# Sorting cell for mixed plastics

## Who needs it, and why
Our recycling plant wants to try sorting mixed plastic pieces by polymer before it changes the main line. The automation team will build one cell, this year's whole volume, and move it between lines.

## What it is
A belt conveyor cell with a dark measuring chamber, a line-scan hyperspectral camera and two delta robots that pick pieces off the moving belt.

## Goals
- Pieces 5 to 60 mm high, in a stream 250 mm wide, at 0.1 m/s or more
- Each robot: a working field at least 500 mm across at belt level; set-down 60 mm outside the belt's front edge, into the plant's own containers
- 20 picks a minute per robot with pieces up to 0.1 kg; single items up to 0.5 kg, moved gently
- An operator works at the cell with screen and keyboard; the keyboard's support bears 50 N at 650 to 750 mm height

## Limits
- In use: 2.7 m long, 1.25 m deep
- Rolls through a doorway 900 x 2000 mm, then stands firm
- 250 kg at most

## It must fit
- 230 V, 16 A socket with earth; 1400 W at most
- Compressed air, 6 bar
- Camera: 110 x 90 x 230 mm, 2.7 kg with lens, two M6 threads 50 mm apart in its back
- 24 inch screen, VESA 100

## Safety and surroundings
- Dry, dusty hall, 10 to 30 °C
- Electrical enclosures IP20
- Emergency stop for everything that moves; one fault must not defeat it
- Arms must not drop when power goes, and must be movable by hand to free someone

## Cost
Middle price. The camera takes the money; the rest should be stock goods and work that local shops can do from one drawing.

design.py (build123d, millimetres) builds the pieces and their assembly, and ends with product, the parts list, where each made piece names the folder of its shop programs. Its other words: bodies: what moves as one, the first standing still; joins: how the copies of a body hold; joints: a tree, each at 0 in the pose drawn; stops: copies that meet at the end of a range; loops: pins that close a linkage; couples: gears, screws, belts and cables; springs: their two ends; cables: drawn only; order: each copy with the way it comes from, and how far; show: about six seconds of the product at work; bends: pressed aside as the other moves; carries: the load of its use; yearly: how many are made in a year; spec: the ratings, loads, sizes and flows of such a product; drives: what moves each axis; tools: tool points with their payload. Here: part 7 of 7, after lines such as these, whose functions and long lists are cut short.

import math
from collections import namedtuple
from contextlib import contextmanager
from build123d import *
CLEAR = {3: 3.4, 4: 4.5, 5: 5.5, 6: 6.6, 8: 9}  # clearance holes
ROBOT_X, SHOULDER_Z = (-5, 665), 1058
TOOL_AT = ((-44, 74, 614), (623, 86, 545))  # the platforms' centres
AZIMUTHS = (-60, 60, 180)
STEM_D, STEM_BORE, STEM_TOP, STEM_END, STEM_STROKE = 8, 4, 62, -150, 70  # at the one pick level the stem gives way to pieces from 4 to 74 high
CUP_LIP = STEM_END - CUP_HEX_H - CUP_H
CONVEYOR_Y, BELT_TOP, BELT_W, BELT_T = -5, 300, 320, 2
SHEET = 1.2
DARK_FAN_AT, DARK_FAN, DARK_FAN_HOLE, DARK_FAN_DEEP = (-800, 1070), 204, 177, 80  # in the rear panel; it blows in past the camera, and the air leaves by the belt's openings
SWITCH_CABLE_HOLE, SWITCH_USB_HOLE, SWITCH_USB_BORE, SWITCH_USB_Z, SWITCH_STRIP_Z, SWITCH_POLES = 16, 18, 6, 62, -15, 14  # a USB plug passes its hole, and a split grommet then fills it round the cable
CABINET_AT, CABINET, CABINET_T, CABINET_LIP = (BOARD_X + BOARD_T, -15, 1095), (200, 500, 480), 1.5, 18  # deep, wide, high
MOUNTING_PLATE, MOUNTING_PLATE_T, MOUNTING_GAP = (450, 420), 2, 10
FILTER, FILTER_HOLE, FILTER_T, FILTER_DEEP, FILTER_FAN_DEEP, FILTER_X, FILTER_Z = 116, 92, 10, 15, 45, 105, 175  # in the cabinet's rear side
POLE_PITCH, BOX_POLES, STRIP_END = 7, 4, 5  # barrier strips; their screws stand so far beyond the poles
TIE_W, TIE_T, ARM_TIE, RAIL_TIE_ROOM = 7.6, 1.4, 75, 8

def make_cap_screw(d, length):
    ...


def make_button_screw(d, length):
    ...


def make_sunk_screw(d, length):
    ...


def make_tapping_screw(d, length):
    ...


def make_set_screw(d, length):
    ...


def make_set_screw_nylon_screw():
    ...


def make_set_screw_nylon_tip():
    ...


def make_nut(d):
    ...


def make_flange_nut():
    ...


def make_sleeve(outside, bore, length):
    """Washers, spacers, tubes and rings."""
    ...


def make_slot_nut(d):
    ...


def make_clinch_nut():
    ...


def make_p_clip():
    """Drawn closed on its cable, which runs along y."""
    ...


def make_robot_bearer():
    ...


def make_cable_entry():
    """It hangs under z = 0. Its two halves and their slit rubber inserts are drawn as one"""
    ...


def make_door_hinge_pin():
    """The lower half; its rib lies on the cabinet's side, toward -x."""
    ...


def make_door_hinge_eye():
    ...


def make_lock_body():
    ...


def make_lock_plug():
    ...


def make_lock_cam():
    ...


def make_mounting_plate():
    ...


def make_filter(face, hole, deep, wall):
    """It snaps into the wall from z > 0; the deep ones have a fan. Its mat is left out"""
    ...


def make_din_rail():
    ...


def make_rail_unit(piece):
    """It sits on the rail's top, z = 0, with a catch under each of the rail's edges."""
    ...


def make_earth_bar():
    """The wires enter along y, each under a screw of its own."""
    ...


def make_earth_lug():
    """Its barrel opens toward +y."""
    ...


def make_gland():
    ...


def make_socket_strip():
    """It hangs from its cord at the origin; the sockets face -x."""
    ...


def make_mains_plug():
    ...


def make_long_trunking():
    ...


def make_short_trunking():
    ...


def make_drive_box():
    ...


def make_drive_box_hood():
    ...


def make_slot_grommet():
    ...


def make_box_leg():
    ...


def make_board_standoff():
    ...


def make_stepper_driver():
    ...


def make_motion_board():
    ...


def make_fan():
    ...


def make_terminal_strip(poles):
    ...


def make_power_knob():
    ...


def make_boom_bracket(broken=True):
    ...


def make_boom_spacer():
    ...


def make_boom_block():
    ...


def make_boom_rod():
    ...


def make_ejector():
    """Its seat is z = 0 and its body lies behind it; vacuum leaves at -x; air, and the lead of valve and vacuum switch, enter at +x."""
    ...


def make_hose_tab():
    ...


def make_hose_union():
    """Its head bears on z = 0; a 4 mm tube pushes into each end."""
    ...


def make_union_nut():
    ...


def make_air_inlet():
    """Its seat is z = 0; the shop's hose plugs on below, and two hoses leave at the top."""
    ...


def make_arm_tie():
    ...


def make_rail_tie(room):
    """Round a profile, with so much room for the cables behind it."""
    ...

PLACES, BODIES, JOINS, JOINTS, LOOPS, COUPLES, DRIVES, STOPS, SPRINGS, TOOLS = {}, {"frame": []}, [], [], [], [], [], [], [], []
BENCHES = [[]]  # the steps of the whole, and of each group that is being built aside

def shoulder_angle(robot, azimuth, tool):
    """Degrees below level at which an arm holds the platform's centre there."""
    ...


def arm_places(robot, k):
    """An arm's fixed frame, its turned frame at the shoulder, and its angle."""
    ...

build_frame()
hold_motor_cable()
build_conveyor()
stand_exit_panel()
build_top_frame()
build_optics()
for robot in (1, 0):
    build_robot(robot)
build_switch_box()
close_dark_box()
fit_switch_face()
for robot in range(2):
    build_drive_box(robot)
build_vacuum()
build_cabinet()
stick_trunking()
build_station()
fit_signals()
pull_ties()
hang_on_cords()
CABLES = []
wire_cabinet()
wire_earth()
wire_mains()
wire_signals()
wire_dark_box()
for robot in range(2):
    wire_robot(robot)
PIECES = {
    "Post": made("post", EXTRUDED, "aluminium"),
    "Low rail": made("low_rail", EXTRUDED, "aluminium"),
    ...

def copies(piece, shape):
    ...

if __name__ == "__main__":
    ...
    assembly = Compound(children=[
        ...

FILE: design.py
        *copies("Filter fan", make_filter(FILTER, FILTER_HOLE, FILTER_FAN_DEEP, CABINET_T)),  # Filter fan
        *copies("Exit filter", make_filter(FILTER, FILTER_HOLE, FILTER_DEEP, CABINET_T)),  # Exit filter
        *copies("Dark box fan", make_filter(DARK_FAN, DARK_FAN_HOLE, DARK_FAN_DEEP, SHEET)),  # Dark box fan
        *copies("Mounting plate", make_mounting_plate()),  # Mounting plate
        *copies("Door hinge pin", make_door_hinge_pin()),  # Door hinge pin
        *copies("Door hinge eye", make_door_hinge_eye()),  # Door hinge eye
        *copies("Lock body", make_lock_body()),  # Lock body
        *copies("Lock plug", make_lock_plug()),  # Lock plug
        *copies("Lock cam", make_lock_cam()),  # Lock cam
        *copies("Plate spacer", make_sleeve(16, CLEAR[6], MOUNTING_GAP)),  # Plate spacer
        *copies("Din rail", make_din_rail()),  # Din rail
        *copies("Isolator", make_rail_unit("Isolator")),  # Isolator
        *copies("Residual breaker", make_rail_unit("Residual breaker")),  # Residual breaker
        *copies("Drive breaker", make_rail_unit("Drive breaker")),  # Drive breaker
        *copies("Circuit breaker", make_rail_unit("Circuit breaker")),  # Circuit breaker
        *copies("Safety relay", make_rail_unit("Safety relay")),  # Safety relay
        *copies("Contactor", make_rail_unit("Contactor")),  # Contactor
        *copies("Lamp relay", make_rail_unit("Lamp relay")),  # Lamp relay
        *copies("Supply 24 V", make_rail_unit("Supply 24 V")),  # Supply 24 V
        *copies("Supply 12 V", make_rail_unit("Supply 12 V")),  # Supply 12 V
        *copies("Fuse row", make_rail_unit("Fuse row")),  # Fuse row
        *copies("Terminal row", make_rail_unit("Terminal row")),  # Terminal row
        *copies("Supply 48 V", make_rail_unit("Supply 48 V")),  # Supply 48 V
        *copies("Inverter", make_rail_unit("Inverter")),  # Inverter
        *copies("Computer", make_rail_unit("Computer")),  # Computer
        *copies("Encoder counter", make_rail_unit("Encoder counter")),  # Encoder counter
        *copies("Signal module", make_rail_unit("Signal module")),  # Signal module
        *copies("End clamp", make_rail_unit("End clamp")),  # End clamp
        *copies("Earth lug", make_earth_lug()),  # Earth lug
        *copies("Earth bar", make_earth_bar()),  # Earth bar
        *copies("Large washer M4", make_sleeve(12, 4.3, 1)),  # Large washer M4
        *copies("Gland", make_gland()),  # Gland
        *copies("Cable entry", make_cable_entry()),  # Cable entry
        *copies("Socket strip", make_socket_strip()),  # Socket strip
        *copies("Mains plug", make_mains_plug()),  # Mains plug
        *copies("Long trunking", make_long_trunking()),  # Long trunking
        *copies("Short trunking", make_short_trunking()),  # Short trunking
        *copies("Drive box", make_drive_box()),  # Drive box
        *copies("Drive box hood", make_drive_box_hood()),  # Drive box hood
        *copies("Motion board", make_motion_board()),  # Motion board
        *copies("Slot grommet", make_slot_grommet()),  # Slot grommet
        *copies("Box leg", make_box_leg()),  # Box leg
        *copies("Board standoff", make_board_standoff()),  # Board standoff
        *copies("Stepper driver", make_stepper_driver()),  # Stepper driver
        *copies("Fan", make_fan()),  # Fan
        *copies("Terminal strip", make_terminal_strip(BOX_POLES)),  # Terminal strip
        *copies("Switch strip", make_terminal_strip(SWITCH_POLES)),  # Switch strip
        *copies("Power knob", make_power_knob()),  # Power knob
        *copies("Boom bracket", make_boom_bracket()),  # Boom bracket
        *copies("Boom block", make_boom_block()),  # Boom block
        *copies("Boom rod", make_boom_rod()),  # Boom rod
        *copies("Boom spacer", make_boom_spacer()),  # Boom spacer
        *copies("Hose tab", make_hose_tab()),  # Hose tab
        *copies("Hose union", make_hose_union()),  # Hose union
        *copies("Union nut", make_union_nut()),  # Union nut
        *copies("Robot bearer", make_robot_bearer()),  # Robot bearer
        *copies("Air inlet", make_air_inlet()),  # Air inlet
        *copies("Arm tie", make_arm_tie()),  # Arm tie
        *copies("Rail tie", make_rail_tie(RAIL_TIE_ROOM)),  # Rail tie
        *copies("Post tie", make_rail_tie(0)),  # Post tie
        *copies("P-clip", make_p_clip()),  # P-clip
        *copies("Ejector", make_ejector()),  # Ejector
        *copies("Button screw M3x5", make_button_screw(3, 5)),  # Button screw M3x5
        *copies("Button screw M3x8", make_button_screw(3, 8)),  # Button screw M3x8
        *copies("Button screw M3x10", make_button_screw(3, 10)),  # Button screw M3x10
        *copies("Button screw M4x6", make_button_screw(4, 6)),  # Button screw M4x6
        *copies("Button screw M4x8", make_button_screw(4, 8)),  # Button screw M4x8
        *copies("Button screw M4x10", make_button_screw(4, 10)),  # Button screw M4x10
        *copies("Button screw M4x12", make_button_screw(4, 12)),  # Button screw M4x12
        *copies("Button screw M4x14", make_button_screw(4, 14)),  # Button screw M4x14
        *copies("Button screw M4x16", make_button_screw(4, 16)),  # Button screw M4x16
        *copies("Button screw M4x20", make_button_screw(4, 20)),  # Button screw M4x20
        *copies("Button screw M5x12", make_button_screw(5, 12)),  # Button screw M5x12
        *copies("Button screw M5x20", make_button_screw(5, 20)),  # Button screw M5x20
        *copies("Button screw M6x8", make_button_screw(6, 8)),  # Button screw M6x8
        *copies("Button screw M6x12", make_button_screw(6, 12)),  # Button screw M6x12
        *copies("Button screw M6x16", make_button_screw(6, 16)),  # Button screw M6x16
        *copies("Button screw M6x20", make_button_screw(6, 20)),  # Button screw M6x20
        *copies("Button screw M6x25", make_button_screw(6, 25)),  # Button screw M6x25
        *copies("Button screw M8x35", make_button_screw(8, 35)),  # Button screw M8x35
        *copies("Cap screw M3x30", make_cap_screw(3, 30)),  # Cap screw M3x30
        *copies("Cap screw M4x12", make_cap_screw(4, 12)),  # Cap screw M4x12
        *copies("Cap screw M4x35", make_cap_screw(4, 35)),  # Cap screw M4x35
        *copies("Cap screw M4x40", make_cap_screw(4, 40)),  # Cap screw M4x40
        *copies("Cap screw M4x45", make_cap_screw(4, 45)),  # Cap screw M4x45
        *copies("Cap screw M5x25", make_cap_screw(5, 25)),  # Cap screw M5x25
        *copies("Cap screw M6x40", make_cap_screw(6, 40)),  # Cap screw M6x40
        *copies("Cap screw M6x60", make_cap_screw(6, 60)),  # Cap screw M6x60
        *copies("Cap screw M8x50", make_cap_screw(8, 50)),  # Cap screw M8x50
        *copies("Clinch nut M4", make_clinch_nut()),  # Clinch nut M4
        *copies("Hard clinch nut M4", make_clinch_nut()),  # Hard clinch nut M4
        *copies("Nut M4", make_nut(4)),  # Nut M4
        *copies("Nut M6", make_nut(6)),  # Nut M6
        *copies("Flange nut M6", make_flange_nut()),  # Flange nut M6
        *copies("Set screw M3x4", make_set_screw_nylon_screw()),  # Set screw M3x4
        *copies("Set screw tip", make_set_screw_nylon_tip()),  # Set screw tip
        *copies("Set screw M4x4", make_set_screw(4, 4)),  # Set screw M4x4
        *copies("Set screw M4x6", make_set_screw(4, 6)),  # Set screw M4x6
        *copies("Set screw M5x40", make_set_screw(5, 40)),  # Set screw M5x40
        *copies("Slot nut M4", make_slot_nut(4)),  # Slot nut M4
        *copies("Slot nut M6", make_slot_nut(6)),  # Slot nut M6
        *copies("Sunk screw M3x8", make_sunk_screw(3, 8)),  # Sunk screw M3x8
        *copies("Sunk screw M6x16", make_sunk_screw(6, 16)),  # Sunk screw M6x16
        *copies("Sunk screw M6x20", make_sunk_screw(6, 20)),  # Sunk screw M6x20
        *copies("Sunk screw M6x25", make_sunk_screw(6, 25)),  # Sunk screw M6x25
        *copies("Sunk screw M8x25", make_sunk_screw(8, 25)),  # Sunk screw M8x25
        *copies("Tapping screw 2.9x6.5", make_tapping_screw(2.9, 6.5)),  # Tapping screw 2.9x6.5
        *copies("Tapping screw 2.9x9.5", make_tapping_screw(2.9, 9.5)),  # Tapping screw 2.9x9.5
        *copies("Tapping screw 4.2x9.5", make_tapping_screw(4.2, 9.5)),  # Tapping screw 4.2x9.5
        *copies("Tapping screw 4.2x19", make_tapping_screw(4.2, 19)),  # Tapping screw 4.2x19
    ])

PICK_Z, CARRY_Z, DROP_Y, BELT_SPEED = BELT_TOP - CUP_LIP + 4, 610, -240, 240  # platform heights, the containers' side, and the drum's degrees a second
HOVER_Z = PICK_Z + STEM_STROKE  # the cup passes over the tallest piece; at the carrying height a tallest one on the cup passes over another
# seconds, and where each platform goes in them: from its robot's middle along the belt, across, up
SORTING = (
    (0.9, (-60, 40, HOVER_Z), (-40, 60, CARRY_Z)),
    (0.5, (-10, 40, PICK_Z), (-70, -70, HOVER_Z)),
    (0.6, (0, 10, CARRY_Z), (-10, -70, PICK_Z)),
    (0.9, (20, DROP_Y, CARRY_Z), (0, -90, CARRY_Z)),
    (0.9, (-50, -110, CARRY_Z), (-30, DROP_Y, CARRY_Z)),
    (0.6, (0, -110, PICK_Z), (-60, 90, CARRY_Z)),
    (0.7, (30, DROP_Y, CARRY_Z), (-10, 100, PICK_Z)),
    (0.9, *[(x - middle, y, z) for (x, y, z), middle in zip(TOOL_AT, ROBOT_X)]),
)


def sorting_show():
    clock, show = 0, []
    for seconds, *tools in SORTING:
        clock += seconds
        move = {"drum": round(BELT_SPEED * clock)}
        for robot, (x, y, z) in enumerate(tools):
            for k, azimuth in enumerate(AZIMUTHS):
                move[f"robot {robot + 1} shoulder {k + 1}"] = round(shoulder_angle(robot, azimuth, (ROBOT_X[robot] + x, y, z)) - arm_places(robot, k)[2], 1)
        show.append({"move": move, "seconds": seconds})
    return show


product = {
    "name": "Twin delta robot plastic sorting cell",
    "yearly": 1,
    "pieces": PIECES,
    "bodies": BODIES,
    "joins": JOINS,
    "joints": JOINTS,
    "loops": LOOPS,
    "couples": COUPLES,
    "drives": DRIVES,  # each shoulder's range is its own; with all three the controller keeps the cups over the belt and the containers, clear of the backboard
    "stops": STOPS,
    "springs": SPRINGS,
    "bends": [["Prop clip-1", "Prop-1"]],
    "tools": TOOLS,
    # Rails
    #   230 V 16 A   mains plug, isolator, residual breaker, then C10 for drives and lamps (9 A, through both contactors), C6 for the 24 V supply, C6 for screen and socket strip
    #   earth        the cord's third core to the earth bar; from there to the four supplies, inverter (and on to the belt motor), computer, terminal row (screen, socket strip),
    #                the studs of mounting plate, cabinet and door, and the frame
    #   48 V 10 A    one supply a robot, behind the contactors: fuse of 10 A, terminal row, robot cable, terminal strip, power knob, three drivers of 2.8 A a phase; 1.5 mm2 out and back
    #   24 V 10 A    5.8 A used. Fuses of 4 A: computer, counter and signal module; camera, relays, switches, tower and both filter fans. Fuses of 2 A: each motion board with its fan,
    #                valve, vacuum switch and home switches; and the six brakes (1.1 A) with the drivers' enable inputs, through the third poles of both contactors
    #   12 V 16 A    two halogen lamps of 6.25 A, each on a fuse of 10 A. The signal module's fourth output works the lamp relay that feeds this supply, so they can warm up and light a reference
    #                on the still belt. Their leads rise in the duct inside the exit panel and are tied along the lamp bar
    # Drivers and inputs
    #   shoulder motors      stepper driver k, 6 mm lead: floor slot, top plate's bore, hub, base plate's lead hole, motor
    #   motor encoders       stepper driver k, 4 mm lead by the same way
    #   stepper drivers      motion board "step k": step, direction, enable, the encoder's index and the ready contact. The three ready contacts lie in series.
    #                        Enable is fed through both contactors: when either drops, the drivers let go at once, whatever charge is left in the 48 V supplies
    #   brakes               motion board "brake k", 3 mm lead by the same way. Whatever the program does, they close when the contactors drop or one driver is not ready
    #                        (tripped, or the knob off), which also disables the other two. The hub's button ("release") lifts them from the steady 24 V
    #   home switches        motion board "home k"; the fan hangs on "fan"
    #   ejectors             motion board "valve", one lead of four cores: the valve, and the vacuum switch, which tells when the cup has found its piece, has missed it or has lost it
    #   motion boards        computer, by the blue data cables (G-code)
    #   belt motor           inverter, behind the contactors and set by the computer; 7 mm cable with its earth, by the post's and the lower trunking, then clipped to the front rail and tied under the cross rail
    #   belt encoder         encoder counter, which triggers the camera by the blue cable, tied along the lamp bar and up the mast
    #   camera               computer and 24 V, through the roof's grommet, as is the dark box's fan
    #   emergency stop       both channels, each in series with one pole of the main switch, to the safety relay. Either of the two drops both contactors and the inverter's safe torque off:
    #                        robots, belt and lamps stop and the brakes close. The reset button's loop runs through both contactors' mirror contacts, so a welded one bars the reset
    #   tower, switches      thirteen poles of the switch strip, the white cable of 14 cores, the terminal row; from there start and hold to two inputs of the signal module,
    #                        the tiers to three of its outputs, and main switch and reset to the safety relay. The computer reads and sets the module by Ethernet
    #   keyboard             the switch box's USB sockets, and from there along the rear rail to the computer
    #   dome                 computer, by the blue cable, which also powers it
    # Heat: the cabinet loses 110 W, which its filter fan carries off at a rise of 14 K; the dark box 230 W, which its fan carries off at 9 K, with the camera in the fresh air
    # A cable of several cores is drawn as one, and ends on its unit's face, not in each terminal
    # Air, 6 bar: regulator on the rear post, a 6 mm hose to each ejector, a 4 mm hose to the union in each hose tab, and a spiral one from there to the hollow stem and its cup
    "cables": CABLES,
    "order": BENCHES[0],
    "show": sorting_show(),
    "carries": [{"on": ["Shelf-1"], "newtons": 50}],
    "spec": {
        "grams": 180000,
        "volts": 230,
        "watts": 1400,
        "ip": 20,
        "mates": [["Screen bracket-1", "VESA 100"]],
        "flows": [{"of": "air", "bar": 0.85, "in": [x, y, z + CUP_LIP + 3], "out": [x, y, z + STEM_TOP + 3], "bore": 2} for x, y, z in TOOL_AT],  # vacuum through each stem
    },
}
